Hand-over note after the visit to the state purchasing office for fire and rescue

They want a hexacopter camera drone for local fire stations, so that a crew can look over a roof or a flood before going in. The tender is for 3,000 a year and is scored on price and on how well stations can keep the craft flying.

Given items:
- Camera: 59 x 41 x 21 mm, 75 g, with its own cell and a video output.
- Pack: 11.1 V, 6.4 Ah lithium polymer, 152 x 49 x 35 mm, 490 g. Stations already have the chargers.
- Ground sets: 2.4 GHz control, 5.8 GHz video.

What they ask for:
- Hover for 10 minutes with a fifth of the charge left.
- At most 3 kg ready to fly, with full thrust at least 1.5 times the weight.
- Stowed ready to fly in a vehicle locker: a 1,050 mm circle, 320 mm high.
- Neighbouring propeller circles at least 60 mm apart. This is their own rule, made after blade strikes.
- The camera looks from straight down to 30° up, and the picture stays level through 45° of bank either way. With the craft standing on flat ground, the camera and its mount clear the ground by 10 mm at every angle.
- It survives a 4 g landing, and a 30 N knock on the camera or on the highest point.
- If the control link is lost, it flies home and lands.
- A station changes a propeller, a motor or an arm with hand tools and no soldering.
- Dry weather only, 0 to 35 °C.

Our cost must stay under 450 euros, without camera and pack.

We would build it in our own works, which makes plastic and light-metal parts for model aircraft. Our moulds take parts up to 260 mm long, and we have nobody who works in carbon fibre. Final assembly is by hand.

**Design reasoning**

**What ten minutes of hover demands**

Four fifths of 6.4 Ah over 10 minutes allows 30.7 A. I plan on 2.4 kg, so each rotor carries 2.4 × 9.81 / 6 = 3.9 N. A 254 mm propeller should do that at 5,200 rpm on 0.07 N m. Six of them take 6 × 0.07 × 545 rad/s = 229 W at the shafts, or about 27 A from the pack at 76% efficiency. That gives 11.4 minutes.

Power at equal thrust rises as the propeller shrinks. At 203 mm the current would be about 27 × 254 / 203 = 34 A, and the flight 9 minutes. A 305 mm propeller doesn't fit our moulds. So the propeller is 254 mm, with 114 mm pitch, moulded in glass-filled nylon.

Current grows with mass to the power 1.5, so the ten minutes are used up at about 2.6 kg. Endurance limits the mass before the 3 kg does.

**Reaching 332.5 mm with a 260 mm mould**

In a hexagon, neighbouring hubs are as far apart as each is from the centre. The 60 mm rule therefore needs at least 314 mm; I take 332.5 mm, which leaves 78.5 mm between circles. The span is 665 + 254 = 919 mm, so the locker takes the craft open and I need no folding joints.

An arm in one piece would be about 275 mm long, too long for the mould. Carbon tubes are outside our trade. I mould a 218 mm truss arm in PA6-GF30 and bolt a 3 mm aluminium extension to its pad, which carries the motor 57.5 mm further out. With 18,000 of each a year, a mould and a stamping tool both make sense. A pierced stub foot hangs under each pad.

For 8 N at the motor, the arm's two side rails see about 15 MPa, counted at 2.5 mm thick. The extension stays under 10 MPa. One M3 x 8 screw serves both its ends: 3 mm of plate plus 5 mm of thread, in a brass insert at the arm and in the metal at the motor.

**Two plates, one of which is the power board**

At the arm's posts, 8 N × 229.5 mm is 1.84 N m. Two plates 37.5 mm apart take this as 49 N each, in their own plane. A single plate would have to resist it by prying over a 20 mm screw spacing, at 92 N.

Both plates are 2 mm FR4. The cost aim settles the lower one: it is also the distribution board, with heavy copper on both faces, which saves a separate board and its mounting. Six motors at 12 A and the small loads make 73 A, behind an 80 A fuse (still to be drawn) and a 90 A plug.

With that fuse alone, a short in one motor branch could blow it and drop the craft. So each branch has its own 20 A fuse, soldered to the board beside the controller's plus lead. At the pack's rated 6.4 × 25 = 160 A, a short is eight times the small fuse's rating but only twice the main one's, so the small one should clear first. To replace it takes solder, as a burnt speed controller does.

**Motors without gears**

Each rotor is a 2212 outrunner of 920 rpm/V. It is rated at 0.10 N m and peaks at 0.12, against 0.07 in hover. Thrust follows torque, so the peak is about 3.9 × 0.12 / 0.07 = 6.7 N.

We buy stators and magnet rings, and turn the bases and bells from 6061. Dry use lets air pass straight through. The extension covers the slots in the base, so three channels in the seat open them to the rim.

Each shaft runs in two 3 x 8 x 4 mm bearings. Flats drive the propeller, and a nylon pellet in the stud locks its nut.

**Camera in front, pack behind**

The gimbal hangs ahead of the hub on two rails, and the pack lies crosswise under a tray 65 mm behind it. 490 g × 65 mm roughly offsets about 340 g of gimbal at 105 mm; sliding the tray sets the rest.

A pack on top would be simpler to strap on, but its leads would pass about 60 mm from the compass. At 73 A and 11 mm spacing they make 2·10⁻⁷ × 73 × 0.011 / 0.06² = 45 µT, as much as the earth's field. Below the plates they come no nearer than about 118 mm, where they are 14 mm apart and make 15 µT. A short mast lifts the satellite receiver and compass about 100 mm above the power board.

The rails are 10 mm aluminium tube with 1 mm walls. Even if one rail takes it all, a 30 N knock 80 mm ahead of the front arch gives 30 × 80 / 58 = 41 MPa, so carbon would buy little.

**Holding the picture still**

Geared servos have backlash, which shows in the picture. I use two 2208 outrunners of 80 rpm/V, driving roll and tilt directly, with an inertial sensor on the cradle. Each is rated at 0.03 N m. A camera strapped 5 mm out of balance needs only 0.075 × 9.81 × 0.005 = 0.004 N m. Seen from the front, as are all sides here, the camera sits 21 mm right of the roll axis, where it balances the tilt motor on the left.

Roll travels ±45° and stops at 50°. Tilt runs from 90° down to 30° up, with stops at 98° and 35°.

Four hollow rubber dampers of 35 Shore A carry the gimbal. The rotors shake it at 5,200 / 60 = 87 Hz; I expect its own modes to lie below 60 Hz, to be tested. A slack cable tie through each damper catches the gimbal before a button pulls out.

The brackets and cradle are laser-cut 5052 sheet, which bends without cracking at these radii.

**Legs that spare the power board**

A 4 g landing is about 100 N, or 25 N a leg. With the skids 110 mm from the middle, that is 2.75 N m. Four separate legs would put this moment into the plate: on a 50 mm strip, 2,750 / 33 = 83 MPa beside the fuses.

So each pair of legs is one moulded nylon arch, 243 mm wide. Its crown takes the moment in two chords about 11 mm apart, at 240 N over 36 mm², or 7 MPa. The skids are tube like the rails, with foam sleeves.

**Leads**

A 30 A speed controller is tied under each arm. Its supply leads pass between the arm's posts to the board. Its phase leads climb through the lattice to plugs on top, so a motor comes off without solder. The plugs on the gimbal board are unlike, except for those of the two motors. The gimbal's leads hang in slack loops behind the joints.

**Building and mending it**

The motors are built first, then the arms. Rails, tray hangers, arches and skids form the gear. The branch fuses are soldered to the lower plate, and the arms are screwed to it before it goes on the arches, because the rear tray hangers cover two of their screws. The flight controller, top plate, tray and gimbal follow. Pack and propellers come last.

To change an arm, the station takes off its motor and extension, unplugs the phases, cuts the ties and undoes six screws. On the right arm, the taped remote receiver moves across too. The controller stays soldered to the board. For the two covered screws, the tray slides back. The front and rear arms also need an angled hex key, because gimbal and tray hang less than 50 mm under their lower screws.

**Check against the request**

- Hover: 11.4 minutes by estimate at 2.4 kg, and about 10 at 2.6 kg. To be tested.
- Mass: met at an estimated 2.4 kg; even 2.6 kg is inside 3 kg.
- Thrust: 6 × 6.7 N is 1.7 times the weight at 2.4 kg. To be tested; below 5.9 N a rotor, or 6.4 N at 2.6 kg, it fails.
- Locker: met, 919 mm across and 279 mm high.
- Propeller gap: met, 78.5 mm.
- Camera angles: met by the travel. Steadiness is to be tested.
- Ground clearance: met. At 45° of roll the cradle's end is 73 − (52.5 + 25) × 0.707 = 18 mm up, and at the 50° stop 17 mm.
- 4 g landing: met by calculation when level, with 7 MPa in the crowns, an estimated 20 MPa in the slotted legs, and 25 × 98 / 58 = 42 MPa in the skids, whose sleeves stand 98 mm beyond the arches. Moist PA6-GF30 breaks at about 100 MPa, and 6061-T6 yields at about 240. Landings on one skid or sideways are to be tested.
- Knock on the camera: to be tested. The cradle sees about 110 MPa, but the 3 mm shafts of both gimbal motors see up to 30 × 77 / 2.65 = 870 MPa, with the knock at the camera's far end. Their bearings then carry up to about 230 N, above the usual static rating of about 180 N for a 693, so they may dent and run rough. If they do, they must be larger or stand further apart. Soft 420 steel bends for good at about 350 MPa, so the shafts are hardened to about 50 HRC, where it takes over 1,200 MPa.
- Knock on the top: at the crown it puts 30 × 56 / 6.3 = 267 MPa in the mast, about half of what 7075 takes before it stays bent. The puck's glued joint is to be tested.
- Flying home: the receiver, compass and barometer are there. To be tested, with the compass corrected for the leads' current.
- Station repairs: no solder on paper, unless a short has also blown the branch fuse. That case is missed until a plug-in holder replaces the soldered fuse. To be tried.
- Ground sets: the bought radios match both bands. The buyer must name the control set's protocol, or the receiver may not bind to it.
- 0 to 35 °C: motor heat is to be tested, and so is the hover at 0 °C, where the pack gives less charge. If that falls short of ten minutes, the pack must be warmed before flight. Nothing is sealed against rain.
- Cost: not costed. Parts, tooling and assembly must be priced against the 450 euros before release. The shared power board, six equal arms, stock tube and common screws serve it.

Before release the branch fuses are to be tested on the bench: one must break a dead short ahead of the 80 A fuse, without the flight board restarting.

A blown branch fuse still stops its rotor, and I don't claim flight on five. Above a fire crew that can't stay: a way down with one rotor dead is missed, and the model doesn't have it. With the opposite rotor idling, the other four lift 4 × 6.7 = 26.8 N, only 1.14 times the weight at 2.4 kg and 1.05 times at 2.6 kg. It has to be worked out how the controller shares this between lift and keeping level, whether it must let the craft spin, and how much more thrust or less mass that takes. Before release this way down must be proven in tethered flight.

Two weak spots stay open. The front propellers reach down to about 27° above the lens on the right and 23° on the left, so a wide or raised view shows them. The buyer has to be asked whether that will do; if not, the camera must hang further forward. The video antenna hangs only 21 mm above the ground, and needs a shorter stalk if crews land on rough ground.

design.py (build123d, millimetres) builds the pieces and their assembly, and ends with product, the parts list, where each made piece names the folder of its shop programs. Its other words: bodies: what moves as one, the first standing still; joins: how the copies of a body hold; joints: a tree, each at 0 in the pose drawn; cables: drawn only; order: each copy with the way it comes from, and how far; show: about six seconds of the product at work; yearly: how many are made in a year; spec: the ratings, loads, sizes and flows of such a product; drives: what moves each axis; tools: tool points with their payload; balances: it walks, flies, swims or balances. Part 1 of 3:

FILE: design.py
"""Hexacopter camera drone: 550 mm truss frame with motor extensions, arched skid gear and a two-axis gimbal."""
import math

from build123d import *


DRAFT = 1
M25_CLEAR, M3_CLEAR = 2.9, 3.4
BOARD_T = 1.6

# Arm: x is the distance from the hub's axis, z = 0 the seat of the top plate
ARM_COUNT = 6
ARM_STEP = 360 // ARM_COUNT
ARM_TOP = 207
ARM_DRAFT = 0.75
ROOT_X, SHOULDER_X, LEDGE_X, WAIST_X, CREST_X, PAD_X = 78, 98, 110, 175, 246, 275
TONGUE_HALF, ROOT_HALF, WAIST_HALF = 13.2, 16.2, 12.2
ROOT_T, LEDGE_H, WAIST_DIP, RAIL_DEPTH, LATTICE_DEPTH = 5.5, 1, 0.7, 11.3, 8
POST_H, POST_HALF, POST_GAP = 37.5, 4, 13.4
POST_HOLE, TONGUE_HOLE = (103, 11), (83, 8)
# Holes for M2.5 and M3 heat-set inserts. An insert is drawn at its hole's size; its knurl, 0.4 larger, melts into the wall
INSERT_HOLE, PAD_INSERT_HOLE, INSERT_L = 3.5, 4, 5
LATTICE_X, BAY_X, BAY_PITCH, BAY_COUNT, BAY_HALF = 114, 131.5, 29.5, 5, 10
RAIL_T, RAIL_BLEND, SPINE_T, RIB_RUN = 3.2, 2, 3, 2.5
PAD_D, PAD_T, PAD_DROP = 41, 5.5, 1
PAD_BORE = 8  # leaves a wall of 2 beside the inserts
FOOT_DEPTH, FOOT_W = 54, 6.5  # a thicker foot would sink in the mould
FOOT_OUTLINE = [(251, -4, 0), (251, -10, 0), (256.5, -13, 3), (257.3, -FOOT_DEPTH, 4), (274, -FOOT_DEPTH, 4), (291.5, -4, 0)]
FOOT_WINDOWS = [[(267, -6, 0), (261, -15, 3), (261, -28.3, 2.2), (280.8, -22.8, 2), (286.6, -6, 0)],
                [(261.3, -32.3, 2), (261.3, -50, 2.5), (271.2, -50, 2.5), (279.2, -27.2, 2.2)]]

# Centre plates
PLATE_T, LOBE_TIP, LOBE_HALF = 2, 109, 16.5
TOP_BAY, BOTTOM_BAY = 72, 77
TOP_Z = ARM_TOP
DECK_Z = ARM_TOP - POST_H
BOTTOM_Z = DECK_Z - PLATE_T
ARC_SLOTS = [(52, 8), (36, 6)]  # radius, width
ARC_SLOT_SPAN = 32
ESC_PAD, ESC_PAD_HOLE = (80, 7.5), 2
FUSE_SIZE, FUSE_X = (10, 3.1, 3.1), 71  # in line with each speed controller's plus pad
BATTERY_PAD, BATTERY_PAD_HOLE = (7, 63), 3.5
AUX_PADS, AUX_PAD_HOLE = [(x, 36) for x in (-14, -9, 14, 9)], 1.2  # plus and minus for video and gimbal
SHORT_LEG_HOLE = (67, 16)

# Outrunner motors, 2212 for the rotors and 2208 for the gimbal; z = 0 is the seat
MOTOR_X = 332.5
MOTOR_D, FLANGE_H = 28, 5
MOTOR_PAIRS = [(19, 45), (16, 135)]  # 16 x 19 mm M3 motor seat: spacing, angle
STATOR_D, STATOR_Z, ROTOR_STACK, GIMBAL_STACK = 22, 8, 12, 8
TUBE_D, TUBE_SHOULDER_D, TUBE_BORE = 10, 12, 6.8
BEARING_BORE, BEARING_D, BEARING_W, BEARING_PRESS = 3, 8, 4, 0.01  # 693ZZ
BASE_VENT_R, BASE_VENT_W, BASE_VENT_L, AIR_INLET_H, LEAD_SLOT_W = 10, 4, 9, 3.5, 6
BELL_GAP, BELL_BORE, BELL_STEP_BORE, BELL_HEADROOM, BELL_CAP, BELL_CHAMFER = 0.5, 26.4, 24, 3, 3.3, 2.5
BELL_VENT_R, BELL_VENT_D, BELL_VENTS = 9, 4.5, 6
YOKE_T, MAGNET_GAP, MAGNET_OVER, MAGNETS, TEETH = 1.1, 0.25, 0.5, 14, 12
SHAFT_HEAD_D, SHAFT_PRESS, SHAFT_PLAY, SHAFT_HEAD_L, SHAFT_TAIL = 4, 0.03, 0.01, 9, 2.4
SHIM_T, CLIP_T, CLIP_GROOVE, CLIP_GROOVE_W = 0.5, 0.6, 2.3, 0.65  # DIN 6799 size 2.3; the shim is picked for 0.05 of end float
COLLAR_D, PROP_Z, BOSS_D, BOSS_FLATS, BOSS_H, STUD_D, STUD_TOP = 12, 28, 8, 7, 5, 6, 45  # M6 propeller seat
BOSS_PLAY, RELIEF_D, RELIEF_W = 0.15, 4.6, 2
PELLET_D, PELLET_L, PELLET_Z, PELLET_PRESS = 2.5, 2.5, 41.5, 0.08
NECK_D, GIMBAL_MOTOR_L, NECK_PCD, PILOT_D, PILOT_PLAY, PILOT_H = 20, 29, 14, 6, 0.3, 1.5
SPINNER_D, SPINNER_H, SPINNER_THREAD, SPINNER_DRILLED, TOMMY_D, TOMMY_Z = 12, 18, 10, 11.6, 2, 14.5
EXTENSION_T, EXTENSION_BORE = 3, 7.5
EXTENSION_Z = ARM_TOP - PAD_DROP
SEAT_Z = EXTENSION_Z + EXTENSION_T

# Propeller, 10 x 4.5 inch
PROP_D, PROP_PITCH, HUB_D, HUB_H, BLADE_LAND = 254, 114, 15, 7, 0.8
BLADE_ROWS = [(5, 8.5, 3.6), (13, 12, 3.2), (24, 19, 2.8), (38, 26, 2.5), (55, 29, 2.2), (75, 27, 1.9),
              (95, 22.5, 1.6), (112, 17, 1.3), (122, 12, 1.1), (PROP_D / 2, 6, 1)]  # radius, width in plan, thickness
BLADE_ROOT_BLEND, BLADE_EDGE_Z = 38, 6
BLADE_ANGLES = [38, 0, 50, -33, -20, -17]
WASHER_D, WASHER_T = 12, 1.6

# Skid gear
SKID_X, SKID_Z, SKID_L = 110, 12, 340
GEAR_TUBE_D, GEAR_TUBE_WALL, TUBE_CHAMFER = 10, 1, 0.5
SLEEVE_D, SLEEVE_BORE, SLEEVE_L = 24, 9, 28
CAP_L, CAP_WALL, CAP_DOME = 8, 1.2, 5.5
LEG_Y, LEG_W, LEG_CHORD = 50, 11, 2.8
LEG_PEG_X, LEG_PEG_D = 38, 2.5
LEG_OUTER, LEG_INNER = ((-27, 36), 148.5), ((8, 53), 99)  # centre, radius
LEG_WINDOWS = [(-9.5, 12), (13.1, 29), (30.1, 46), (47.1, 62)]  # degrees about the outer arc's centre
LEG_HEAD_X, LEG_HEAD_H, LEG_FLANGE, LEG_EYE_D = 55, 15, 4, 21
LEG_BOLTS = [27, round(math.hypot(*SHORT_LEG_HOLE) * math.cos(math.radians(ARM_STEP) - math.atan2(*SHORT_LEG_HOLE[::-1])), 2)]
RAIL_X, RAIL_Z, RAIL_L = 34, 145, 275
GROMMET_D, GROMMET_GROOVE, GROMMET_WEB, GROMMET_LIP, GROMMET_ROOM = 16, 14, 6, 1.5, 17
TIGHT_GRIP, SLIDING_GRIP, GROMMET_MOUTH = (9.6, 5), (9.8, 1), 10.8  # bore and its length; lead-in
EYE_D = 24

# Battery and its tray
BATTERY_SIZE, BATTERY_Y = (152, 49, 35), 65
TRAY_Z, TRAY_T, TRAY_W, TRAY_FRONT, TRAY_BACK = 115, 2, 124, BATTERY_Y - 64, BATTERY_Y + 39
TRAY_HANGER_Y, TRAY_HANGER_W, TRAY_HANGER_STEM, TRAY_HANGER_FOOT = (BATTERY_Y - 48, BATTERY_Y + 32), 9, 12, 3
NUT_TRAP, NUT_TRAP_BACK = 5.8, 3.3  # for an M3 nut, 5.5 across flats
TRAY_WINDOW_W, TRAY_WINDOWS = 50, [(-31, -5), (21, 32)]  # from and to, behind the battery's middle
BATTERY_PAD_SIZE, BATTERY_PAD_X = (32, 42, 2), 44
STRAP_X, STRAP_W, STRAP_T, STRAP_LAP, STRAP_TAIL = 50, 10, 1.2, 33, 16

# Gimbal
SHEET_T, BEND_R, BRACKET_T = 2, 2, 3
AXIS_Z, TILT_Y = 73, -130
MOUNT_Y, DAMPER_X, DAMPER_Y, DAMPER_EAR = -105, 50, 28, 8.5
DAMPER_GAP, DAMPER_D, DAMPER_NECK, DAMPER_BUTTON, DAMPER_LIP, DAMPER_BORE = 15, 16, 9, 13, 2, 6
DAMPER_WALL, DAMPER_HOLLOW_H = 1, 12
UPPER_Z = RAIL_Z - EYE_D / 2 - SHEET_T
LOWER_Z = UPPER_Z - DAMPER_GAP - SHEET_T
HANGER_BAR, HANGER_SCREW_X = 8, 15
THROAT_Y, SAFETY_SLACK = TILT_Y + 26.5, 3
BRACKET_W, ROLL_ARM_W, ROLL_ARM_REACH, ROLL_ARM_LEG = 28, 20, 45.5, 32.5
STOP_TAB_W, STOP_TAB_TOP, STOP_TAB_L, HORN_W, HORN_H, STOP_CORNER = 6, 16.5, 17.5, 6, 23.5, 1
BRACKET_FLANGE, BRACKET_BOLT = 22, (8, 14)
CRADLE_FLOOR, CRADLE_LIP, CRADLE_LIP_SPAN, CRADLE_END = 66, 20, (9, 29), 10
CAMERA_SIZE, CAMERA_FACE_T = (59, 21, 41), 1.5
CAMERA_STRAP_X, CAMERA_STRAP_W = 22.5, 8
GIMBAL_BOARD, GIMBAL_BOARD_HOLES, GIMBAL_BOARD_Y, SPACER_H = 50, 43, -71, 4

# Flight controller
FLIGHT_BOARD, FLIGHT_HOLES = (58, 53), (51, 43)
CASE_SIZE, CASE_WALL, CASE_BASE_H, CASE_COVER_H, CASE_SEAT = (65, 57), 1.5, 7, 9, 5.5
CASE_CORNER, CASE_BOSS_D, CASE_PILOT, CASE_CLEAR = 4, 4.7, 1.8, 2.5
CASE_SEAM = 0.3  # the rims stay apart, so that the screws clamp the board
LAMP_AT, LAMP_WINDOW_D = (14, -7), 3
CASE_PAD_SIZE, PAD_CORNER = (44, 36, 2), 3
ESC_PORT_X, ESC_PORT_PITCH, END_PORT_Y = 24, 10, 20
RADIO_PORT_X, TILT_PORT_X, POWER_PORT_X, PUCK_PORT_X, USB_PORT_X = -3, -13, -9, 12, 17.5

# Satellite puck and mast
PUCK_D, PUCK_Z, PUCK_WALL, PUCK_BASE_H, PUCK_COVER_H, PUCK_LEAD = 50, 266, 1.5, 6, 7, 3
MAST_D, MAST_SOCKET = 4, 8
MAST_FLAT_W, MAST_FLAT_DEPTH, MAST_FLAT_Z, SET_SCREW_L = 4, 0.5, 3.5, 3
MAST_FOOT_D, MAST_FOOT_T, MAST_FOOT_H, MAST_PCD = 24, 4, 14, 17
MAST_HEAD_D, MAST_HEAD_H, MAST_BOSS_D = 22, 12, 9
PUCK_PEGS, PEG_PLAY = [(8.3, 2.5), (-8.3, 2)], 0.15  # x and diameter of each peg's hole
GPS_PEGS, GPS_HOLE, PUCK_LEAD_TURN = [(12, 12), (-12, 12), (12, -12)], 2.2, 60

# Bought units
ESC_SIZE, ESC_X, ESC_TIE_X = (54, 25, 8), 165, 158
BULLET_D, BULLET_L, BULLET_X = 6, 22, 242
TIE_W, TIE_T, TIE_HEAD = 3.6, 1, (5, 4, 4)
RECEIVER_SIZE, RECEIVER_Y = (44, 18, 14), -66
REMOTE_SIZE = (24, 20, 7)
POWER_MODULE_SIZE, POWER_MODULE_AT, MODULE_TIE_X = (34, 24, 12), (-22, BATTERY_Y + 8), -17
TAPE_SIZE = (22, 10, 1)
ALARM_SIZE, ALARM_AT = (40, 25, 12), (-4, BATTERY_Y + 4)
VIDEO_SIZE, VIDEO_AT, VIDEO_TIES = (24, 12, 27), (-12, TRAY_FRONT + 6), (-20, -4)
MOTOR_LEAD_D, LEAD_TIE_Y, LEAD_LOOP_Z = 2, TILT_Y + 18.5, AXIS_Z - 32
SMA_D, SMA_PITCH, SMA_L = 6.35, 0.706, 6  # SMA, 1/4-36 UNS
ANTENNA_OFFSET, ANTENNA_DROP, ANTENNA_D, ANTENNA_H = -17, 47, 33, 19
BALANCE_PLUG_AT = (-112, 64, 129)
PLUG_GRIP = 0.05
KK_PITCH, KK_PIN, KK_BASE_H, KK_PLUG_H = 2.54, 0.64, 3.2, 12.7  # Molex KK 254
PH_PITCH, PH_MOUTH, PH_H, PH_PLUG_OUT = 2, 6.25, 4.8, 2  # JST PH, side entry
XH_PITCH, XH_MOUTH, XH_SIZE = 2.5, 7.6, (7.4, 11.5, 6.1)  # JST XH, two ways, side entry
USB_SIZE, USB_OPENING, USB_MOUTH, USB_SETBACK = (7.5, 5, 2.5), (6.9, 1.85), 3.4, 2.7  # USB Micro-B

UP = (Align.CENTER, Align.CENTER, Align.MIN)
DOWN = (Align.CENTER, Align.CENTER, Align.MAX)


def polar(radius, angle, centre=(0, 0)):
    return centre[0] + radius * math.cos(math.radians(angle)), centre[1] + radius * math.sin(math.radians(angle))


def both_sides(x, y):
    return [(x, y), (x, -y)]


def corners(x, y):
    return [(x, y), (-x, y), (-x, -y), (x, -y)]


def mirrored(half):
    """Corners of an outline that is symmetric about the x axis."""
    return half + [(x, -y, r) for x, y, r in reversed(half) if abs(y) > 1e-6]


def outline(points, plane=Plane.XY):
    """A polygon whose corners (x, y) or (x, y, radius) are rounded."""
    area = sum(a[0] * b[1] - a[1] * b[0] for a, b in zip(points, points[1:] + points[:1]))
    with BuildSketch(plane) as shape:
        Polygon(*[p[:2] for p in (points if area > 0 else points[::-1])], align=None)
        for x, y, radius in (p for p in points if len(p) == 3 and p[2]):
            fillet(shape.vertices().sort_by_distance((x, y, 0))[0], radius)
    return shape.sketch


def half_section(points):
    """The half section (radius, z) of a round piece."""
    return outline(points, Plane.XZ)


def rounded_box(width, depth, radius, plane=Plane.XY):
    return outline([(x, y, radius) for x, y in corners(width / 2, depth / 2)], plane)


def disc(diameter, places, plane=Plane.XY):
    with BuildSketch(plane) as shape:
        with Locations(*places):
            Circle(diameter / 2)
    return shape.sketch


def tapered(sketch, height, angle=DRAFT):
    """Prisms along z that narrow away from the sketch by the draft angle."""
    pull, prisms = (0, 0, math.copysign(1, height)), []
    for face in sketch.faces():
        with BuildPart() as prism:
            extrude(face, abs(height), dir=pull)
            draft([side for side in prism.faces() if abs(side.normal_at().Z) < 0.5], Plane(face.center(), z_dir=pull), angle)
        prisms.append(prism.part)
    return prisms


MOTOR_HOLES = [polar(spacing / 2, angle + turn) for spacing, angle in MOTOR_PAIRS for turn in (0, 180)]
NECK_HOLES = [polar(NECK_PCD / 2, 45 + 90 * k) for k in range(4)]
MAST_HOLES = [polar(MAST_PCD / 2, angle) for angle in (45, 135, 210, 330)]  # uneven, so that the foot fits one way only
BULLETS = [(row * BULLET_D, LEDGE_H + BULLET_D / 2) for row in (-1, 0, 1)]
ARM_ANGLES = [ARM_STEP * k for k in range(ARM_COUNT)]


# ---------------------------------------------------------------- frame

def flank(x):
    """Half the arm's width: it narrows to the waist and widens to the pad."""
    end_x, end_half = (LEDGE_X, ROOT_HALF) if x < WAIST_X else polar(PAD_D / 2, 110, (PAD_X, 0))
    return WAIST_HALF + (end_half - WAIST_HALF) * ((x - WAIST_X) / (end_x - WAIST_X)) ** 2


def arm_plan():
    pad_meet = polar(PAD_D / 2, 110, (PAD_X, 0))
    with BuildSketch(Plane.XY.offset(LEDGE_H + 0.5)) as plan:
        with BuildLine():
            Polyline((ROOT_X, TONGUE_HALF), (SHOULDER_X - 2, TONGUE_HALF), (SHOULDER_X, ROOT_HALF))
            inboard = TangentArc((WAIST_X, WAIST_HALF), (LEDGE_X, ROOT_HALF), tangent=(-1, 0))
            TangentArc(inboard @ 1, (SHOULDER_X, ROOT_HALF), tangent=inboard % 1)
            TangentArc((WAIST_X, WAIST_HALF), pad_meet, tangent=(1, 0))
            mirror(about=Plane.XZ)
            Line((ROOT_X, TONGUE_HALF), (ROOT_X, -TONGUE_HALF))
            ThreePointArc(pad_meet, (PAD_X + PAD_D / 2, 0), (pad_meet[0], -pad_meet[1]))
        make_face()
        fillet([v for v in plan.vertices() if abs(v.X - ROOT_X) < 0.01 and abs(v.Y) > 1], 6)
    return plan.sketch


def arm_back(reach):
    """The line of the arm's upper face, carried on by reach at both ends."""
    with BuildLine() as back:
        Polyline((ROOT_X - reach, 0), (LEDGE_X - 0.5, 0), (LEDGE_X + 0.5, LEDGE_H))
        TangentArc((WAIST_X, -WAIST_DIP), (LEDGE_X + 0.5, LEDGE_H), tangent=(-1, 0))
        TangentArc((WAIST_X, -WAIST_DIP), (CREST_X, LEDGE_H), tangent=(1, 0))
        Polyline((CREST_X, LEDGE_H), (PAD_X - PAD_D / 2 - 1, -PAD_DROP), (PAD_X + PAD_D / 2 + reach, -PAD_DROP))
    return back.line


def arm_side():
    post_x, tip_x, pad_under = POST_HOLE[0], PAD_X + PAD_D / 2 + 1, -PAD_DROP - PAD_T
    with BuildSketch(Plane.XZ) as side:
        with BuildLine():
            add(arm_back(1))
            Polyline((tip_x, -PAD_DROP), (tip_x, pad_under), (PAD_X - 10, pad_under))
            TangentArc((PAD_X - 22, -RAIL_DEPTH), (PAD_X - 10, pad_under), tangent=(1, 0))
            Line((PAD_X - 22, -RAIL_DEPTH), (post_x + 23, -RAIL_DEPTH))
            TangentArc((post_x + 23, -RAIL_DEPTH), (post_x + POST_HALF + 0.2, -29), tangent=(-1, 0))
            Polyline((post_x + POST_HALF + 0.2, -29), (post_x + POST_HALF, -POST_H), (post_x - POST_HALF, -POST_H), (post_x - POST_HALF - 0.4, -19))
            TangentArc((ROOT_X + 7, -ROOT_T), (post_x - POST_HALF - 0.4, -19), tangent=(1, 0))
            Polyline((ROOT_X + 7, -ROOT_T), (ROOT_X - 1, -ROOT_T), (ROOT_X - 1, 0))
        make_face()
    return side.sketch


def lattice_windows():
    """Corners of the windows on one side of the spine: triangles between the diagonals, trapezoids along the rail."""
    spine, rail = SPINE_T / 2, lambda x: flank(x) - RAIL_T
    bays = [BAY_X + BAY_PITCH * k for k in range(BAY_COUNT)]
    windows = [[(x - BAY_HALF, spine, 1.3), (x + BAY_HALF, spine, 1.3), (x, rail(x) + 0.4, 1.5)] for x in bays[:-1]]
    for left, right in zip([None] + bays, bays):
        low, high = (left + BAY_HALF + RIB_RUN, left + RIB_RUN + 0.5) if left else (LATTICE_X, LATTICE_X)
        far = right - RIB_RUN - 0.5
        windows.append([(low, spine, 1), (right - BAY_HALF - RIB_RUN, spine, 1), (far, rail(far), 1), (high, rail(high), 1)])
    last, pad_edge = bays[-1], PAD_X - PAD_D / 2
    windows.append([(last - BAY_HALF, spine, 1.3), (last + 1, spine, 0.8), (last + 1, 4.2, 0), (pad_edge, 4.2, 0.8), (pad_edge + 5, rail(pad_edge + 5), 1), (last, rail(last), 1)])
    return windows


def foot_windows(side):
    """What the slide on one side takes out of the foot."""
    return [Plane.XZ * prism for window in FOOT_WINDOWS for prism in tapered(outline(window, Plane.XY.offset(side * FOOT_W)), -side * FOOT_W)]


def stub_foot():
    with BuildPart() as foot:
        add(tapered(outline(mirrored([(CREST_X, FOOT_W / 2, 0), (PAD_X + PAD_D, FOOT_W / 2, 0)])), -FOOT_DEPTH - 1, ARM_DRAFT))
        extrude(outline(FOOT_OUTLINE, Plane.XZ), FOOT_W, both=True, mode=Mode.INTERSECT)
        add(foot_windows(1) + foot_windows(-1), mode=Mode.SUBTRACT)
    return foot.part


def make_arm():
    under = Plane.XY.offset(-RAIL_DEPTH - 0.5)
    with BuildPart() as arm:
        add(tapered(arm_plan(), -POST_H - 3, ARM_DRAFT))
        extrude(arm_side(), PAD_D, both=True, mode=Mode.INTERSECT)
        belly = arm.faces().sort_by_distance((WAIST_X, 0, -RAIL_DEPTH))[0]
        fillet(belly.edges().filter_by(GeomType.CIRCLE), RAIL_BLEND)
        # Channel between the side rails
        with BuildSketch(Plane.XY.offset(-POST_H)) as channel:
            with BuildLine():
                edge = [(x, flank(x) - RAIL_T + 0.7) for x in (POST_HOLE[0] + POST_HALF + 0.6, WAIST_X, PAD_X - 10.5)]
                TangentArc(edge[1], edge[0], tangent=(-1, 0))
                TangentArc(edge[1], edge[2], tangent=(1, 0))
                mirror(about=Plane.XZ)
                for x, y in (edge[0], edge[2]):
                    Line((x, y), (x, -y))
            make_face()
        add(tapered(channel.sketch, POST_H - LATTICE_DEPTH, ARM_DRAFT), mode=Mode.SUBTRACT)
        # Lattice
        for window in lattice_windows():
            for side in (1, -1):
                add(tapered(outline([(x, side * y, r) for x, y, r in window], under), RAIL_DEPTH + 2, ARM_DRAFT), mode=Mode.SUBTRACT)
        # Arch between the posts, which the leads pass, and the window in the tongue
        arch = [(-POST_GAP / 2 - 0.4, -POST_H - 1), (POST_GAP / 2 + 0.4, -POST_H - 1), (POST_GAP / 2, -LATTICE_DEPTH - 0.5, 5), (-POST_GAP / 2, -LATTICE_DEPTH - 0.5, 5)]
        extrude(outline(arch, Plane.YZ.offset(ROOT_X)), LATTICE_X - ROOT_X, mode=Mode.SUBTRACT)
        tongue_window = mirrored([(TONGUE_HOLE[0] + 3.5, POST_GAP / 2 - 0.3, 2), (POST_HOLE[0] + POST_HALF + 2.5, POST_GAP / 2 - 0.3, 2)])
        add(tapered(outline(tongue_window, Plane.XY.offset(-15)), 16, ARM_DRAFT), mode=Mode.SUBTRACT)
        add(tapered(disc(PAD_D - 5, [(PAD_X, 0)], under), -PAD_DROP - PAD_T - under.origin.Z, ARM_DRAFT), mode=Mode.SUBTRACT)
        add(stub_foot())
        # Coring in the shoulders and over the foot
        for side in (1, -1):
            pocket = [(POST_HOLE[0] + POST_HALF + 2.8 + x, side * (POST_HOLE[1] - 0.2) + y, 1) for x, y in corners(2, 2.2)]
            add(tapered(outline(pocket, Plane.XY.offset(-LATTICE_DEPTH)), LATTICE_DEPTH - 2.5), mode=Mode.SUBTRACT)
            pocket = [(SHOULDER_X - 2.5 + x, side * (POST_HOLE[1] - 1.2) + y, 0.8) for x, y in corners(4, 1.1)]
            add(tapered(outline(pocket), -ROOT_T), mode=Mode.SUBTRACT)
        add(tapered(outline(mirrored([(PAD_X - PAD_D / 2 - 1.8, 1.8, 1), (PAD_X - PAD_D / 2 + 2, 1.8, 1)])), -LATTICE_DEPTH - 1), mode=Mode.SUBTRACT)
        # Motor pad: shaft hole, cooling holes and bolt holes
        with BuildSketch(Plane.XY.offset(-PAD_DROP)) as pad_holes:
            with Locations((PAD_X, 0)):
                Circle(PAD_BORE / 2)
                with Locations(*MOTOR_HOLES):
                    Circle(M3_CLEAR / 2)
                with PolarLocations(0, 4):
                    add(outline(mirrored([(6.5, 0, 2), (17, 9.5, 3)])))
        add(tapered(pad_holes.sketch, -PAD_T, ARM_DRAFT), mode=Mode.SUBTRACT)
        # Insert holes, each ending on a shoulder; those in the posts run on as coring
        extrude(disc(PAD_INSERT_HOLE, MOTOR_HOLES, Plane((PAD_X, 0, -PAD_DROP))), -INSERT_L, mode=Mode.SUBTRACT)
        for places, z, depth in ((TONGUE_HOLE, 0, -INSERT_L), (POST_HOLE, 0, -INSERT_L), (POST_HOLE, -POST_H, INSERT_L)):
            extrude(disc(INSERT_HOLE, both_sides(*places), Plane.XY.offset(z)), depth, mode=Mode.SUBTRACT)
        extrude(disc(M25_CLEAR, both_sides(*TONGUE_HOLE)), -ROOT_T - 1, mode=Mode.SUBTRACT)
        for z, depth in ((0, -POST_H / 2 + 1), (-POST_H, POST_H / 2 - 1)):
            add(tapered(disc(INSERT_HOLE - 0.2, both_sides(*POST_HOLE), Plane.XY.offset(z)), depth, ARM_DRAFT), mode=Mode.SUBTRACT)
    return arm.part


def plate_outline(bay, flare):
    """Six lobes with rounded bays between them; bay is the distance to a bay's floor."""
    root_half = LOBE_HALF + flare
    root_x = (bay - root_half * math.sin(math.radians(ARM_STEP / 2))) / math.cos(math.radians(ARM_STEP / 2))
    lobe = [(root_x, -root_half, 20), (LOBE_TIP, -LOBE_HALF, 1.5), (LOBE_TIP, LOBE_HALF, 1.5), (root_x, root_half, 20)]
    return outline([(*polar(y, angle + 90, polar(x, angle)), r) for angle in ARM_ANGLES for x, y, r in lobe])


def on_lobes(x, y):
    """A pair of places on each of the six lobes."""
    return [polar(side, angle + 90, polar(x, angle)) for angle in ARM_ANGLES for side in (y, -y)]


def make_top_plate():
    with BuildPart() as plate:
        with BuildSketch():
            add(plate_outline(TOP_BAY, 1))
            with PolarLocations(0, ARM_COUNT, ARM_STEP / 2):
                add(outline(mirrored([(TOP_BAY - 25, 12, 10), (TOP_BAY - 9, 28, 3.5)])), mode=Mode.SUBTRACT)
            with Locations(*corners(17, 20), *corners(17, 34)):  # strap slots
                SlotOverall(22, 6, mode=Mode.SUBTRACT)
            with Locations(*on_lobes(*POST_HOLE), *on_lobes(*TONGUE_HOLE), *MAST_HOLES):
                Circle(M25_CLEAR / 2, mode=Mode.SUBTRACT)
        extrude(amount=PLATE_T)
    return plate.part


def make_bottom_plate():
    """The lower plate is also the power distribution board."""
    with BuildPart() as plate:
        with BuildSketch():
            add(plate_outline(BOTTOM_BAY, 3))
            for angle in (a + ARM_STEP / 2 for a in ARM_ANGLES if a != ARM_STEP):  # the rear bay has the battery pads
                for radius, width in ARC_SLOTS:
                    path = Edge.make_circle(radius, start_angle=angle - ARC_SLOT_SPAN / 2, end_angle=angle + ARC_SLOT_SPAN / 2)
                    SlotArc(path, width, mode=Mode.SUBTRACT)
            for diameter, places in ((M25_CLEAR, on_lobes(*POST_HOLE) + corners(LEG_PEG_X, LEG_Y)), (M3_CLEAR, on_lobes(*SHORT_LEG_HOLE) + corners(LEG_BOLTS[0], LEG_Y)),
                                     (ESC_PAD_HOLE, on_lobes(*ESC_PAD)), (BATTERY_PAD_HOLE, corners(*BATTERY_PAD)[:2]), (AUX_PAD_HOLE, AUX_PADS)):
                with Locations(*places):
                    Circle(diameter / 2, mode=Mode.SUBTRACT)
        extrude(amount=PLATE_T)
    return plate.part


def extension_corners():
    """Both ends are scalloped round a motor seat; the origin is the middle of the arm's pad."""
    span = MOTOR_X - PAD_X
    scallops = [(20.5, 5, 3.5), (15.5, 7.5, 3), (14, 17, 4), (5, 19.5, 4), (0, 16, 4), (-8, 18, 5), (-17, 14.5, 12)]
    return mirrored([(span + x, y, r) for x, y, r in scallops] + [(-x, y, r) for x, y, r in reversed(scallops)])


def make_extension():
    with BuildPart() as plate:
        with BuildSketch():
            add(outline(extension_corners()))
            with Locations((0, 0), (MOTOR_X - PAD_X, 0)):
                Circle(EXTENSION_BORE / 2, mode=Mode.SUBTRACT)
                with Locations(*MOTOR_HOLES):
                    Circle(M3_CLEAR / 2, mode=Mode.SUBTRACT)
        extrude(amount=EXTENSION_T)
    return plate.part


# ---------------------------------------------------------------- motors and propellers

def base_outside(stack):
    """Half section of a motor base from the tube's end down to the seat; the tube is 0.04 under for the stator's glue."""
    top, tube = STATOR_Z + stack, TUBE_D / 2 - 0.02
    return [(tube - 0.3, top), (tube, top - 0.3), (tube, STATOR_Z), (TUBE_SHOULDER_D / 2, STATOR_Z), (TUBE_SHOULDER_D / 2, FLANGE_H),
            (MOTOR_D / 2 - 0.3, FLANGE_H), (MOTOR_D / 2, FLANGE_H - 0.3), (MOTOR_D / 2, 1.5), (MOTOR_D / 2 - 1.5, 0)]


def base_inside(stack):
    top, seat = STATOR_Z + stack, (BEARING_D - BEARING_PRESS) / 2
    return [(seat + 0.3, 0), (seat, 0.3), (seat, BEARING_W), (TUBE_BORE / 2, BEARING_W), (TUBE_BORE / 2, top - BEARING_W),
            (seat, top - BEARING_W), (seat, top - 0.3), (seat + 0.3, top)]


def base_vents():
    """Three cooling slots, and the open notch that the leads leave by."""
    with BuildSketch() as vents:
        with PolarLocations(BASE_VENT_R, 3, -90, 270):
            SlotOverall(BASE_VENT_L, BASE_VENT_W, rotation=90)
        add(outline(mirrored([(-MOTOR_D / 2 - 4, LEAD_SLOT_W / 2, 1.7), (-TUBE_SHOULDER_D / 2 - 1.5, LEAD_SLOT_W / 2, 1.7)])))
    return vents.sketch


def air_inlets():
    """Channels in the seat that open the cooling slots to the rim; they pass as much air as the bell's vents."""
    with BuildSketch() as inlets, PolarLocations(0, 3, -90, 270):
        add(outline(mirrored([(BASE_VENT_R - 1, BASE_VENT_L / 2, 3.2), (MOTOR_D / 2 + 8, BASE_VENT_L / 2, 3.2)])))
    return inlets.sketch


def motor_base(stack):
    with BuildPart() as base:
        revolve(half_section(base_outside(stack) + base_inside(stack)), Axis.Z)
        extrude(base_vents(), FLANGE_H, mode=Mode.SUBTRACT)
        extrude(disc(3, MOTOR_HOLES), FLANGE_H, mode=Mode.SUBTRACT)  # M3
    return base.part


def make_motor_base():
    with BuildPart() as base:
        add(motor_base(ROTOR_STACK))
        extrude(air_inlets(), AIR_INLET_H, mode=Mode.SUBTRACT)
    return base.part


def make_gimbal_motor_base():
    return motor_base(GIMBAL_STACK)


def bell_inside(stack):
    """Half section of a bell's hollow, from the shaft's seat out to the rim."""
    top, rim = STATOR_Z + stack, FLANGE_H + BELL_GAP
    return [(SHAFT_HEAD_D / 2, top + BELL_HEADROOM + 0.3), (SHAFT_HEAD_D / 2 + 0.3, top + BELL_HEADROOM), (BELL_STEP_BORE / 2, top + BELL_HEADROOM),
            (BELL_STEP_BORE / 2, top + MAGNET_OVER), (BELL_BORE / 2, top + MAGNET_OVER), (BELL_BORE / 2, rim + 0.3), (BELL_BORE / 2 + 0.3, rim)]


def bell_skirt(stack):
    crown = STATOR_Z + stack + BELL_HEADROOM + BELL_CAP
    return [(MOTOR_D / 2, FLANGE_H + BELL_GAP), (MOTOR_D / 2, crown - BELL_CHAMFER), (MOTOR_D / 2 - BELL_CHAMFER, crown)]


def shaft_socket(stack):
    """The blind end of the shaft's reamed seat, with the drill's point."""
    end, drill = STATOR_Z + stack + SHAFT_HEAD_L + 0.3, SHAFT_HEAD_D / 2 - 0.1
    return [(0, end + 0.6 + drill * math.tan(math.radians(20))), (drill, end + 0.6), (drill, end), (SHAFT_HEAD_D / 2, end)]


def bell_nose():
    """Half section of the collar, the propeller's boss, the relief and the stud."""
    crown, boss, boss_top, stud = bell_skirt(ROTOR_STACK)[-1][1], (BOSS_D - BOSS_PLAY) / 2, PROP_Z + BOSS_H, STUD_D / 2
    return [(COLLAR_D / 2, crown), (COLLAR_D / 2, PROP_Z), (boss, PROP_Z), (boss, boss_top - 0.4), (boss - 0.4, boss_top), (RELIEF_D / 2, boss_top),
            (RELIEF_D / 2, boss_top + RELIEF_W), (stud, boss_top + RELIEF_W), (stud, STUD_TOP - 0.7), (stud - 0.7, STUD_TOP)]


PELLET_SEAT = Plane((0, STUD_D / 2 - PELLET_L, PELLET_Z), x_dir=(1, 0, 0), z_dir=(0, 1, 0))


def motor_bell():
    crown = bell_skirt(ROTOR_STACK)[-1][1]
    with BuildPart() as bell:
        revolve(half_section(shaft_socket(ROTOR_STACK) + bell_inside(ROTOR_STACK) + bell_skirt(ROTOR_STACK) + bell_nose() + [(0, STUD_TOP)]), Axis.Z)
        with Locations((0, 0, crown)), PolarLocations(BELL_VENT_R, BELL_VENTS):
            Cylinder(BELL_VENT_D / 2, BELL_CAP, align=DOWN, mode=Mode.SUBTRACT)
        with Locations(*[(0, side * ((BOSS_FLATS - BOSS_PLAY) / 2 + 1), PROP_Z) for side in (1, -1)]):  # flats that drive the propeller
            Box(BOSS_D, 2, BOSS_H, align=UP, mode=Mode.SUBTRACT)
        with Locations(PELLET_SEAT):
            Cylinder(PELLET_D / 2, STUD_D, align=UP, mode=Mode.SUBTRACT)
            Cone(0, PELLET_D / 2, 0.3 * PELLET_D, align=DOWN, mode=Mode.SUBTRACT)
    return bell.part


def make_motor_bell_ccw():
    return motor_bell()  # M6, right-hand


def make_motor_bell_cw():
    return motor_bell()  # M6, left-hand


def gimbal_bell_nose():
    crown, pilot = bell_skirt(GIMBAL_STACK)[-1][1], (PILOT_D - PILOT_PLAY) / 2
    return [(NECK_D / 2, crown), (NECK_D / 2, GIMBAL_MOTOR_L - 0.3), (NECK_D / 2 - 0.3, GIMBAL_MOTOR_L), (pilot, GIMBAL_MOTOR_L),
            (pilot, GIMBAL_MOTOR_L + PILOT_H - 0.4), (pilot - 0.4, GIMBAL_MOTOR_L + PILOT_H)]


def make_gimbal_motor_bell():
    ceiling = STATOR_Z + GIMBAL_STACK + BELL_HEADROOM
    with BuildPart() as bell:
        revolve(half_section(shaft_socket(GIMBAL_STACK) + bell_inside(GIMBAL_STACK) + bell_skirt(GIMBAL_STACK) + gimbal_bell_nose()
                             + [(0, GIMBAL_MOTOR_L + PILOT_H)]), Axis.Z)
        extrude(disc(3, NECK_HOLES, Plane.XY.offset(ceiling)), GIMBAL_MOTOR_L - ceiling, mode=Mode.SUBTRACT)  # M3
    return bell.part


def motor_shaft(stack):
    top, journal, head, groove = STATOR_Z + stack, (BEARING_BORE - SHAFT_PLAY) / 2, (SHAFT_HEAD_D + SHAFT_PRESS) / 2, -SHIM_T - CLIP_GROOVE_W
    with BuildPart() as shaft:
        revolve(half_section([(0, -SHAFT_TAIL), (journal - 0.3, -SHAFT_TAIL), (journal, 0.3 - SHAFT_TAIL), (journal, groove), (CLIP_GROOVE / 2, groove),
                              (CLIP_GROOVE / 2, -SHIM_T), (journal, -SHIM_T), (journal, top), (head, top), (head, top + SHAFT_HEAD_L - 0.3),
                              (head - 0.3, top + SHAFT_HEAD_L), (0, top + SHAFT_HEAD_L)]), Axis.Z)
    return shaft.part


def make_motor_shaft():
    return motor_shaft(ROTOR_STACK)


def make_gimbal_motor_shaft():
    return motor_shaft(GIMBAL_STACK)  # hardened to 50 HRC, for a knock on the camera


def blade_line(radius, width, thick, hand, side):
    """Points across a blade from the leading edge: its back (side 1), its face (-1) or its camber line (0)."""
    rise = PROP_PITCH / (2 * math.pi * max(radius, BLADE_ROOT_BLEND)) * min(1, 0.3 + 0.9 * radius / BLADE_ROOT_BLEND)
    edge, points = min(HUB_H / 2 + 0.45 * rise * width, BLADE_EDGE_Z), []
    for s in (0, 0.08, 0.2, 0.35, 0.55, 0.78, 1):
        swell = 4 * s ** 0.65 * (1 - s ** 0.65)
        camber = 0.16 * width * s * (1 - s) * min(1, radius / BLADE_ROOT_BLEND)
        points.append((radius, hand * width * (0.45 - s), edge - rise * width * s + camber + side * (BLADE_LAND + (thick - BLADE_LAND) * swell) / 2))
    return points


def blade_section(row, hand):
    back, face = blade_line(*row, hand, 1), blade_line(*row, hand, -1)
    steps = [abs(p[1] - back[0][1]) / row[1] for p in back]
    return Face(Wire([Edge.make_spline(back, parameters=steps), Edge.make_line(back[-1], face[-1]),
                      Edge.make_spline(face, parameters=steps), Edge.make_line(face[0], back[0])]))


def propeller(hand):
    """hand 1 lifts when it turns anticlockwise, seen from above."""
    lean = HUB_H / 2 * math.tan(math.radians(2 * DRAFT))
    with BuildPart() as prop:
        blade = loft([blade_section(row, hand) for row in BLADE_ROWS], mode=Mode.PRIVATE)
        revolve(half_section([(0, 0), (HUB_D / 2 - lean, 0), (HUB_D / 2, HUB_H / 2), (HUB_D / 2 - lean, HUB_H), (0, HUB_H)]).rotate(Axis.Z, 90), Axis.Z)
        with PolarLocations(0, 2):
            add(blade)
        with BuildSketch():
            Circle(BOSS_D / 2)
            Rectangle(BOSS_D, BOSS_FLATS, mode=Mode.INTERSECT)
        extrude(amount=HUB_H, mode=Mode.SUBTRACT)
    return prop.part


def make_propeller_ccw():
    return propeller(1)


def make_propeller_cw():
    return propeller(-1)


def spinner_flank():
    """The bullet's outline from its rim to its tip."""
    with BuildLine() as line:
        Line((SPINNER_D / 2, 0), (SPINNER_D / 2, 2))
        TangentArc((SPINNER_D / 2, 2), (1.5, SPINNER_H), tangent=(0, 1))
    return line.line


def spinner_nut():
    """The nylon pellet in the stud locks it. Its thread runs against its rotor, so that starting doesn't work against that lock."""
    core = (STUD_D - 1) / 2
    with BuildPart() as nut:
        with BuildSketch(Plane.XZ):
            with BuildLine():
                add(spinner_flank())
                Polyline((1.5, SPINNER_H), (0, SPINNER_H), (0, SPINNER_DRILLED + core * math.tan(math.radians(20))), (core, SPINNER_DRILLED),
                         (core, SPINNER_THREAD), (STUD_D / 2, SPINNER_THREAD), (STUD_D / 2, 0), (SPINNER_D / 2, 0))
            make_face()
        revolve(axis=Axis.Z)
        extrude(disc(TOMMY_D, [(0, TOMMY_Z)], Plane.XZ), SPINNER_D, both=True, mode=Mode.SUBTRACT)
    return nut.part


def make_spinner_nut_ccw():
    return spinner_nut()  # M6, right-hand


def make_spinner_nut_cw():
    return spinner_nut()  # M6, left-hand


# ---------------------------------------------------------------- skid gear

def drafted_slab(rim, windows, width, eyes):
    """A moulding parted in its middle plane, with a grommet's seat at each of the eyes."""
    face = Plane.XY.offset(width / 2)
    with BuildPart() as slab:
        add(tapered(rim, width / 2))
        for window in windows:
            add(tapered(face * window, -width / 2), mode=Mode.SUBTRACT)
        add(tapered(disc(GROMMET_ROOM, eyes, face), (GROMMET_WEB - width) / 2), mode=Mode.SUBTRACT)
        extrude(disc(GROMMET_GROOVE, eyes), width, mode=Mode.SUBTRACT)
        mirror(about=Plane.XY)
    return slab.part


def leg_rim():
    """Both legs of an arch and the crown between them."""
    with BuildSketch() as rim:
        with Locations(LEG_OUTER[0]):
            Circle(LEG_OUTER[1])
        with Locations(LEG_INNER[0]):
            Circle(LEG_INNER[1], mode=Mode.SUBTRACT)
        add(outline([(RAIL_X, BOTTOM_Z - 2), (RAIL_X, RAIL_Z), (SKID_X - 9, SKID_Z + 30), (SKID_X - 9, SKID_Z), (SKID_X + 9, SKID_Z),
                     (SKID_X + 14, SKID_Z + 20), (SKID_X + 14, BOTTOM_Z - 2)]), mode=Mode.INTERSECT)
        add(outline([(0, BOTTOM_Z), (0, BOTTOM_Z - LEG_HEAD_H), (LEG_HEAD_X, BOTTOM_Z - LEG_HEAD_H), (LEG_HEAD_X, BOTTOM_Z, 2)]))
        add(disc(EYE_D, [(RAIL_X, RAIL_Z)]))
        add(disc(LEG_EYE_D, [(SKID_X, SKID_Z)]))
        mirror(about=Plane.YZ)
    return rim.sketch


CROWN_ROOF = BOTTOM_Z - LEG_FLANGE + (LEG_W + NUT_TRAP) / 2 * math.tan(math.radians(DRAFT))
CROWN_FLOOR = BOTTOM_Z - LEG_HEAD_H + LEG_CHORD + 0.5


def leg_windows():
    """Long slots between the two chords, and short ones in the crown."""
    windows, beside_trap = [], NUT_TRAP / 2 + LEG_CHORD
    crown_end = LEG_BOLTS[1] + beside_trap
    for start, end in LEG_WINDOWS:
        with BuildSketch() as slot:
            with Locations(Pos(*LEG_OUTER[0]) * Rot(0, 0, 180)):
                Circle(LEG_OUTER[1] - LEG_CHORD)
            with Locations(Pos(*LEG_INNER[0]) * Rot(0, 0, 180)):
                Circle(LEG_INNER[1] + LEG_CHORD, mode=Mode.SUBTRACT)
            add(outline([LEG_OUTER[0], polar(200, start, LEG_OUTER[0]), polar(200, end, LEG_OUTER[0])]), mode=Mode.INTERSECT)
            add(disc(LEG_EYE_D - 1, [(SKID_X, SKID_Z)]), mode=Mode.SUBTRACT)
            with Locations(Pos(RAIL_X, RAIL_Z) * Rot(0, 0, 180)):
                Circle(EYE_D / 2 - 1.2, mode=Mode.SUBTRACT)
            add(outline([(0, CROWN_FLOOR - LEG_CHORD), (crown_end, CROWN_FLOOR - LEG_CHORD), (crown_end, ARM_TOP), (0, ARM_TOP)]), mode=Mode.SUBTRACT)
            fillet(slot.vertices(), 1.2)
        windows.append(slot.sketch)
    for left, right in ((LEG_CHORD / 2, LEG_BOLTS[0] - beside_trap), (LEG_BOLTS[0] + beside_trap, LEG_BOLTS[1] - beside_trap)):
        windows.append(outline([(left, CROWN_FLOOR, 1), (right, CROWN_FLOOR, 1), (right, CROWN_ROOF, 1), (left, CROWN_ROOF, 1)]))
    return windows + [window.mirror(Plane.YZ) for window in windows]


def make_leg():
    """A pair of legs moulded as one arch, so that its crown, and not the power board, takes the moment of a landing. y runs up from the floor."""
    bolts, trap = [side * x for side in (1, -1) for x in LEG_BOLTS], NUT_TRAP / 2
    with BuildPart() as leg:
        add(drafted_slab(leg_rim(), leg_windows(), LEG_W, corners(RAIL_X, RAIL_Z)[:2] + corners(SKID_X, SKID_Z)[:2]))
        for x in bolts:  # blind traps hold the nuts under their holes and against turning
            mouth = outline([(x - trap, CROWN_FLOOR, 1), (x + trap, CROWN_FLOOR, 1), (x + trap, CROWN_ROOF), (x - trap, CROWN_ROOF)], Plane.XY.offset(LEG_W / 2))
            add(tapered(mouth, -LEG_W / 2 - NUT_TRAP_BACK), mode=Mode.SUBTRACT)
        with Locations(*[(x, BOTTOM_Z - LEG_FLANGE / 2) for x in bolts]):
            Cylinder(M3_CLEAR / 2, LEG_FLANGE + 1, rotation=(90, 0, 0), mode=Mode.SUBTRACT)
        extrude(disc(LEG_PEG_D, corners(LEG_PEG_X, 0)[:2], Plane.XZ.offset(-BOTTOM_Z)), PLATE_T, both=True)
        chamfer(leg.edges().group_by(Axis.Y)[-1], 0.4)
    return leg.part


def tube(outside, bore, length):
    with BuildPart() as piece:
        with BuildSketch():
            Circle(outside / 2)
            Circle(bore / 2, mode=Mode.SUBTRACT)
        extrude(amount=length)
    return piece.part


def gear_tube(length):
    with BuildPart() as piece:
        add(tube(GEAR_TUBE_D, GEAR_TUBE_D - 2 * GEAR_TUBE_WALL, length))
        chamfer(piece.edges().filter_by(GeomType.CIRCLE).group_by(SortBy.RADIUS)[-1], TUBE_CHAMFER)
    return piece.part


def make_skid():
    return gear_tube(SKID_L)


def make_rail():
    return gear_tube(RAIL_L)


def make_skid_sleeve():
    return tube(SLEEVE_D, SLEEVE_BORE, SLEEVE_L)


def make_tube_cap():
    """z = 0 is the shoulder that meets the tube's end; the bore grips by 0.3."""
    bore, outside = GEAR_TUBE_D / 2 - 0.15, GEAR_TUBE_D / 2 + CAP_WALL
    with BuildPart() as cap:
        revolve(half_section([(0, CAP_DOME - 1.5), (bore - 0.8, CAP_DOME - 1.5, 3.7), (bore - 0.7, 0), (bore, 0), (bore + 0.07, 0.5 - CAP_L), (bore + 0.4, -CAP_L),
                              (outside, -CAP_L), (outside - 0.25, CAP_DOME, CAP_DOME), (0, CAP_DOME)]), Axis.Z)
    return cap.part


def make_tray_hanger():
    """The origin is the rail's axis; the foot stands on the tray, and the slot above it keeps the nut from turning."""
    foot, stem, trap = TRAY_Z + TRAY_T - RAIL_Z, TRAY_HANGER_STEM / 2, NUT_TRAP / 2
    with BuildSketch() as rim:
        Circle(EYE_D / 2 - 0.5)
        add(outline([(-stem, 0), (-stem, foot, 1), (stem, foot, 1), (stem, 0)]))
    seat = foot + TRAY_HANGER_FOOT - TRAY_HANGER_W / 2 * math.tan(math.radians(DRAFT))
    pocket = outline([(-trap, seat), (trap, seat), (trap, -EYE_D / 2 + 0.5, 1), (-trap, -EYE_D / 2 + 0.5, 1)])
    with BuildPart() as hanger:
        add(drafted_slab(rim.sketch, [pocket], TRAY_HANGER_W, [(0, 0)]))
        with Locations((0, foot + TRAY_HANGER_FOOT / 2)):
            Cylinder(M3_CLEAR / 2, TRAY_HANGER_FOOT + 1, rotation=(90, 0, 0), mode=Mode.SUBTRACT)
    return hanger.part


def make_battery_tray():
    """The origin is over the battery's middle."""
    front, back = TRAY_FRONT - BATTERY_Y, TRAY_BACK - BATTERY_Y
    with BuildPart() as tray:
        with BuildSketch():
            half = [(RAIL_X + 6, front, 6), (TRAY_W / 2, front + 24, 6), (TRAY_W / 2, back, 6)]
            add(outline(half + [(-x, y, r) for x, y, r in reversed(half)]))
            with Locations(*corners(STRAP_X, BATTERY_SIZE[1] / 2 + 2)):
                SlotOverall(STRAP_W + 5, 4, mode=Mode.SUBTRACT)
            for start, end in TRAY_WINDOWS:
                with Locations((0, (start + end) / 2)):
                    RectangleRounded(TRAY_WINDOW_W, end - start, 5, mode=Mode.SUBTRACT)
            with Locations(*[(x, VIDEO_AT[1] + VIDEO_SIZE[1] / 2 + 2 - BATTERY_Y) for x in VIDEO_TIES]):
                SlotOverall(TIE_W + 5, 4, mode=Mode.SUBTRACT)
            with Locations(*[(x, y - BATTERY_Y) for x in (RAIL_X, -RAIL_X) for y in TRAY_HANGER_Y]):
                Circle(M3_CLEAR / 2, mode=Mode.SUBTRACT)
        extrude(amount=TRAY_T)
    return tray.part


def flat_pad(length, width, thick):
    with BuildPart() as pad:
        extrude(rounded_box(length, width, PAD_CORNER), thick)
    return pad.part


def make_battery_pad():
    """Self-adhesive rubber: it grips the pack along its length, and keeps it clear of the module's tie."""
    return flat_pad(*BATTERY_PAD_SIZE)


def make_tape_pad():
    return flat_pad(*TAPE_SIZE)  # double-sided foam tape


# ---------------------------------------------------------------- gimbal

def rail_hanger_face():
    with BuildSketch() as face:
        add(disc(EYE_D, [(RAIL_X, 0), (-RAIL_X, 0)]))
        with Locations((0, (HANGER_BAR - EYE_D) / 2)):
            Rectangle(2 * RAIL_X, HANGER_BAR)
        fillet([v for v in face.vertices() if abs(v.Y - (HANGER_BAR - EYE_D / 2)) < 0.01], 3)
        add(disc(GROMMET_GROOVE, [(RAIL_X, 0), (-RAIL_X, 0)]), mode=Mode.SUBTRACT)
    return face.sketch


def make_rail_hanger():
    with BuildPart() as hanger:
        extrude(rail_hanger_face(), GROMMET_WEB)
        with Locations(*[(x, (HANGER_BAR - EYE_D) / 2, GROMMET_WEB / 2) for x in (HANGER_SCREW_X, -HANGER_SCREW_X)]):
            Cylinder(1.5, HANGER_BAR, rotation=(90, 0, 0), mode=Mode.SUBTRACT)  # M3
    return hanger.part


EAR_X, EAR_Y = DAMPER_X + DAMPER_EAR, DAMPER_Y + DAMPER_EAR


def damper_plate_outline(half):
    """half: the corners right of the middle, from front to back."""
    with BuildSketch() as plate:
        add(outline(half + [(-x, y, r) for x, y, r in reversed(half)]))
        add(disc(DAMPER_NECK, corners(DAMPER_X, DAMPER_Y)), mode=Mode.SUBTRACT)
    return plate.sketch

def make_upper_damper_plate():
    """Four ears for the dampers, with waisted sides."""
    ear = [(DAMPER_X - 9, DAMPER_Y - 16, 6), (EAR_X, DAMPER_Y - 7, 7), (EAR_X, EAR_Y, 8), (DAMPER_X - 6, EAR_Y, 8), (DAMPER_X - 16, DAMPER_Y + 5, 12)]
    with BuildPart() as plate:
        with BuildSketch():
            add(damper_plate_outline([(x, -y, r) for x, y, r in reversed(ear)] + ear))
            with Locations(*both_sides(0, 12)):
                RectangleRounded(60, 14, 6, mode=Mode.SUBTRACT)
            with GridLocations(10, 0, 5, 1):
                Circle(2, mode=Mode.SUBTRACT)
            add(disc(M3_CLEAR, corners(HANGER_SCREW_X, DAMPER_Y)), mode=Mode.SUBTRACT)
        extrude(amount=SHEET_T)
    return plate.part


ROLL_FACE_Y = TILT_Y + ROLL_ARM_LEG
ROLL_SEAT_Y = ROLL_FACE_Y + GIMBAL_MOTOR_L
TILT_SEAT_X = BRACKET_T - ROLL_ARM_REACH
TILT_FACE_X = TILT_SEAT_X + GIMBAL_MOTOR_L
CAMERA_X = TILT_FACE_X + CRADLE_FLOOR - SHEET_T - CAMERA_SIZE[0] / 2  # against the cradle's end, where it balances the tilt motor
STOP_TAB_X = -TILT_FACE_X - (SHEET_T + STOP_TAB_W) / 2
BRACKET_BOLTS = [(x, ROLL_SEAT_Y + BRACKET_T - BRACKET_BOLT[1]) for x in (BRACKET_BOLT[0], -BRACKET_BOLT[0])]
BOARD_POSTS = corners(GIMBAL_BOARD_HOLES / 2, GIMBAL_BOARD_HOLES / 2)


def make_lower_damper_plate():
    """A fork: the camera rolls up between the front ears, so that the gimbal's weight hangs amid the four dampers."""
    throat, board_y, prong = THROAT_Y - MOUNT_Y, GIMBAL_BOARD_Y - MOUNT_Y, DAMPER_X - DAMPER_EAR
    shelf = GIMBAL_BOARD / 2 + 1
    with BuildPart() as plate:
        with BuildSketch():
            add(damper_plate_outline([(prong, throat, 6), (prong, -EAR_Y, 8), (EAR_X, -EAR_Y, 8), (EAR_X, EAR_Y, 8), (shelf, EAR_Y, 6), (shelf, board_y + shelf, 4)]))
            with Locations((0, board_y + 10)):
                RectangleRounded(30, 18, 5, mode=Mode.SUBTRACT)
            with Locations(*corners(shelf + 8, DAMPER_Y - 4)[:2]):  # the sensor's lead comes up here
                RectangleRounded(10, 14, 4, mode=Mode.SUBTRACT)
            add(disc(M3_CLEAR, [(x, y - MOUNT_Y) for x, y in BRACKET_BOLTS]), mode=Mode.SUBTRACT)
            add(disc(M25_CLEAR, [(x, board_y + y) for x, y in BOARD_POSTS]), mode=Mode.SUBTRACT)
        extrude(amount=SHEET_T)
    return plate.part


def damper_hollow():
    """Half section of the room inside a damper."""
    end, waist = DAMPER_GAP / 2 + SHEET_T + DAMPER_LIP, DAMPER_HOLLOW_H / 2
    with BuildSketch(Plane.XZ) as hollow:
        with BuildLine():
            Polyline((DAMPER_BORE / 2, waist), (DAMPER_BORE / 2, end), (0, end), (0, -end), (DAMPER_BORE / 2, -end), (DAMPER_BORE / 2, -waist))
            ThreePointArc((DAMPER_BORE / 2, -waist), (DAMPER_D / 2 - DAMPER_WALL, 0), (DAMPER_BORE / 2, waist))
        make_face()
    return hollow.sketch


def make_damper():
    """A hollow ball of 35 Shore A rubber with a button at each end; z = 0 is its middle."""
    seat, button = DAMPER_GAP / 2, DAMPER_BUTTON / 2
    end = [(button - 0.7, seat - 1.8), (button, seat - 1.5), (button, seat), (DAMPER_NECK / 2, seat), (DAMPER_NECK / 2, seat + SHEET_T),
           (button, seat + SHEET_T), (button, seat + SHEET_T + 1.2), (button - 1.2, seat + SHEET_T + DAMPER_LIP), (0, seat + SHEET_T + DAMPER_LIP)]
    with BuildPart() as damper:
        with BuildSketch(Plane.XZ):
            with BuildLine():
                Polyline(*end, *[(r, -z) for r, z in reversed(end)])
                ThreePointArc(end[0], (DAMPER_D / 2, 0), (end[0][0], -end[0][1]))
            make_face()
        revolve(axis=Axis.Z)
        revolve(damper_hollow(), Axis.Z, mode=Mode.SUBTRACT)
    return damper.part


def angle_section(back, reach, height, plane=Plane.XZ, thick=SHEET_T, radius=BEND_R):
    """A strip that lies from -back to reach and is bent up there to height."""
    return outline([(-back, 0), (reach, 0, radius + thick), (reach, height), (reach - thick, height), (reach - thick, thick, radius), (-back, thick)], plane)


def tongue(width, length, plane=Plane.XY):
    """A strip along x with a round end about the origin."""
    with BuildSketch(plane) as strip:
        Circle(width / 2)
        Rectangle(length, width, align=(Align.MIN, Align.CENTER))
    return strip.sketch


def seat_holes(plane):
    """Holes for a motor base, seen from behind it."""
    with BuildSketch(plane) as holes:
        Circle(EXTENSION_BORE / 2)
        add(disc(M3_CLEAR, [(x, -y) for x, y in MOTOR_HOLES]))
    return holes.sketch


def neck_holes():
    with BuildSketch() as holes:
        Circle(PILOT_D / 2)
        add(disc(M3_CLEAR, NECK_HOLES))
    return holes.sketch


def roll_bracket_holes():
    with BuildSketch() as holes:
        Circle(EXTENSION_BORE / 2)
        add(disc(M3_CLEAR, MOTOR_HOLES))
        with Locations((22, 0)):  # the roll motor's lead passes here
            RectangleRounded(14, 10, 4)
    return holes.sketch


def make_roll_bracket():
    drop = LOWER_Z - AXIS_Z
    with BuildPart() as bracket:
        extrude(angle_section(BRACKET_W, drop, BRACKET_FLANGE, thick=BRACKET_T, radius=BRACKET_T), BRACKET_W, both=True)
        extrude(tongue(BRACKET_W, drop), BRACKET_FLANGE, mode=Mode.INTERSECT)
        extrude(roll_bracket_holes(), BRACKET_T, mode=Mode.SUBTRACT)
        extrude(disc(M3_CLEAR, corners(*BRACKET_BOLT)[:2], Plane.YZ.offset(drop)), -BRACKET_T, mode=Mode.SUBTRACT)
    return bracket.part


def make_roll_arm():
    """x points to the tilt motor and y down. Either end meets the lower damper plate at 50 degrees of roll;
    the tab meets the cradle's horn at 35 degrees of tilt upward, and its floor at 98 downward."""
    leg = Plane((ROLL_ARM_REACH, 0, ROLL_ARM_LEG), x_dir=(0, 0, -1), z_dir=(1, 0, 0))
    tab = Plane((STOP_TAB_X + STOP_TAB_W, 0, 0), x_dir=(0, -1, 0), z_dir=(-1, 0, 0))
    with BuildPart() as arm:
        extrude(angle_section(ROLL_ARM_REACH, ROLL_ARM_REACH, ROLL_ARM_LEG, thick=BRACKET_T, radius=BRACKET_T), ROLL_ARM_W / 2, both=True)
        fillet(arm.edges().filter_by(Axis.Z).group_by(Axis.X)[0], STOP_CORNER)
        extrude(disc(BRACKET_W, [(0, 0)], leg), -BRACKET_T)
        extrude(angle_section(0, STOP_TAB_TOP, STOP_TAB_L, tab, BRACKET_T, BRACKET_T), STOP_TAB_W)
        extrude(neck_holes(), BRACKET_T, mode=Mode.SUBTRACT)
        extrude(seat_holes(leg), -BRACKET_T, mode=Mode.SUBTRACT)
    return arm.part


CRADLE_DROP = CAMERA_SIZE[2] / 2 + SHEET_T
CRADLE_BACK = CAMERA_SIZE[1] / 2 + SHEET_T
CRADLE_RELIEF = BEND_R + 1


def cradle_horn():
    return outline(mirrored([(0, HORN_W / 2, 0), (-HORN_H, HORN_W / 2, STOP_CORNER)]))
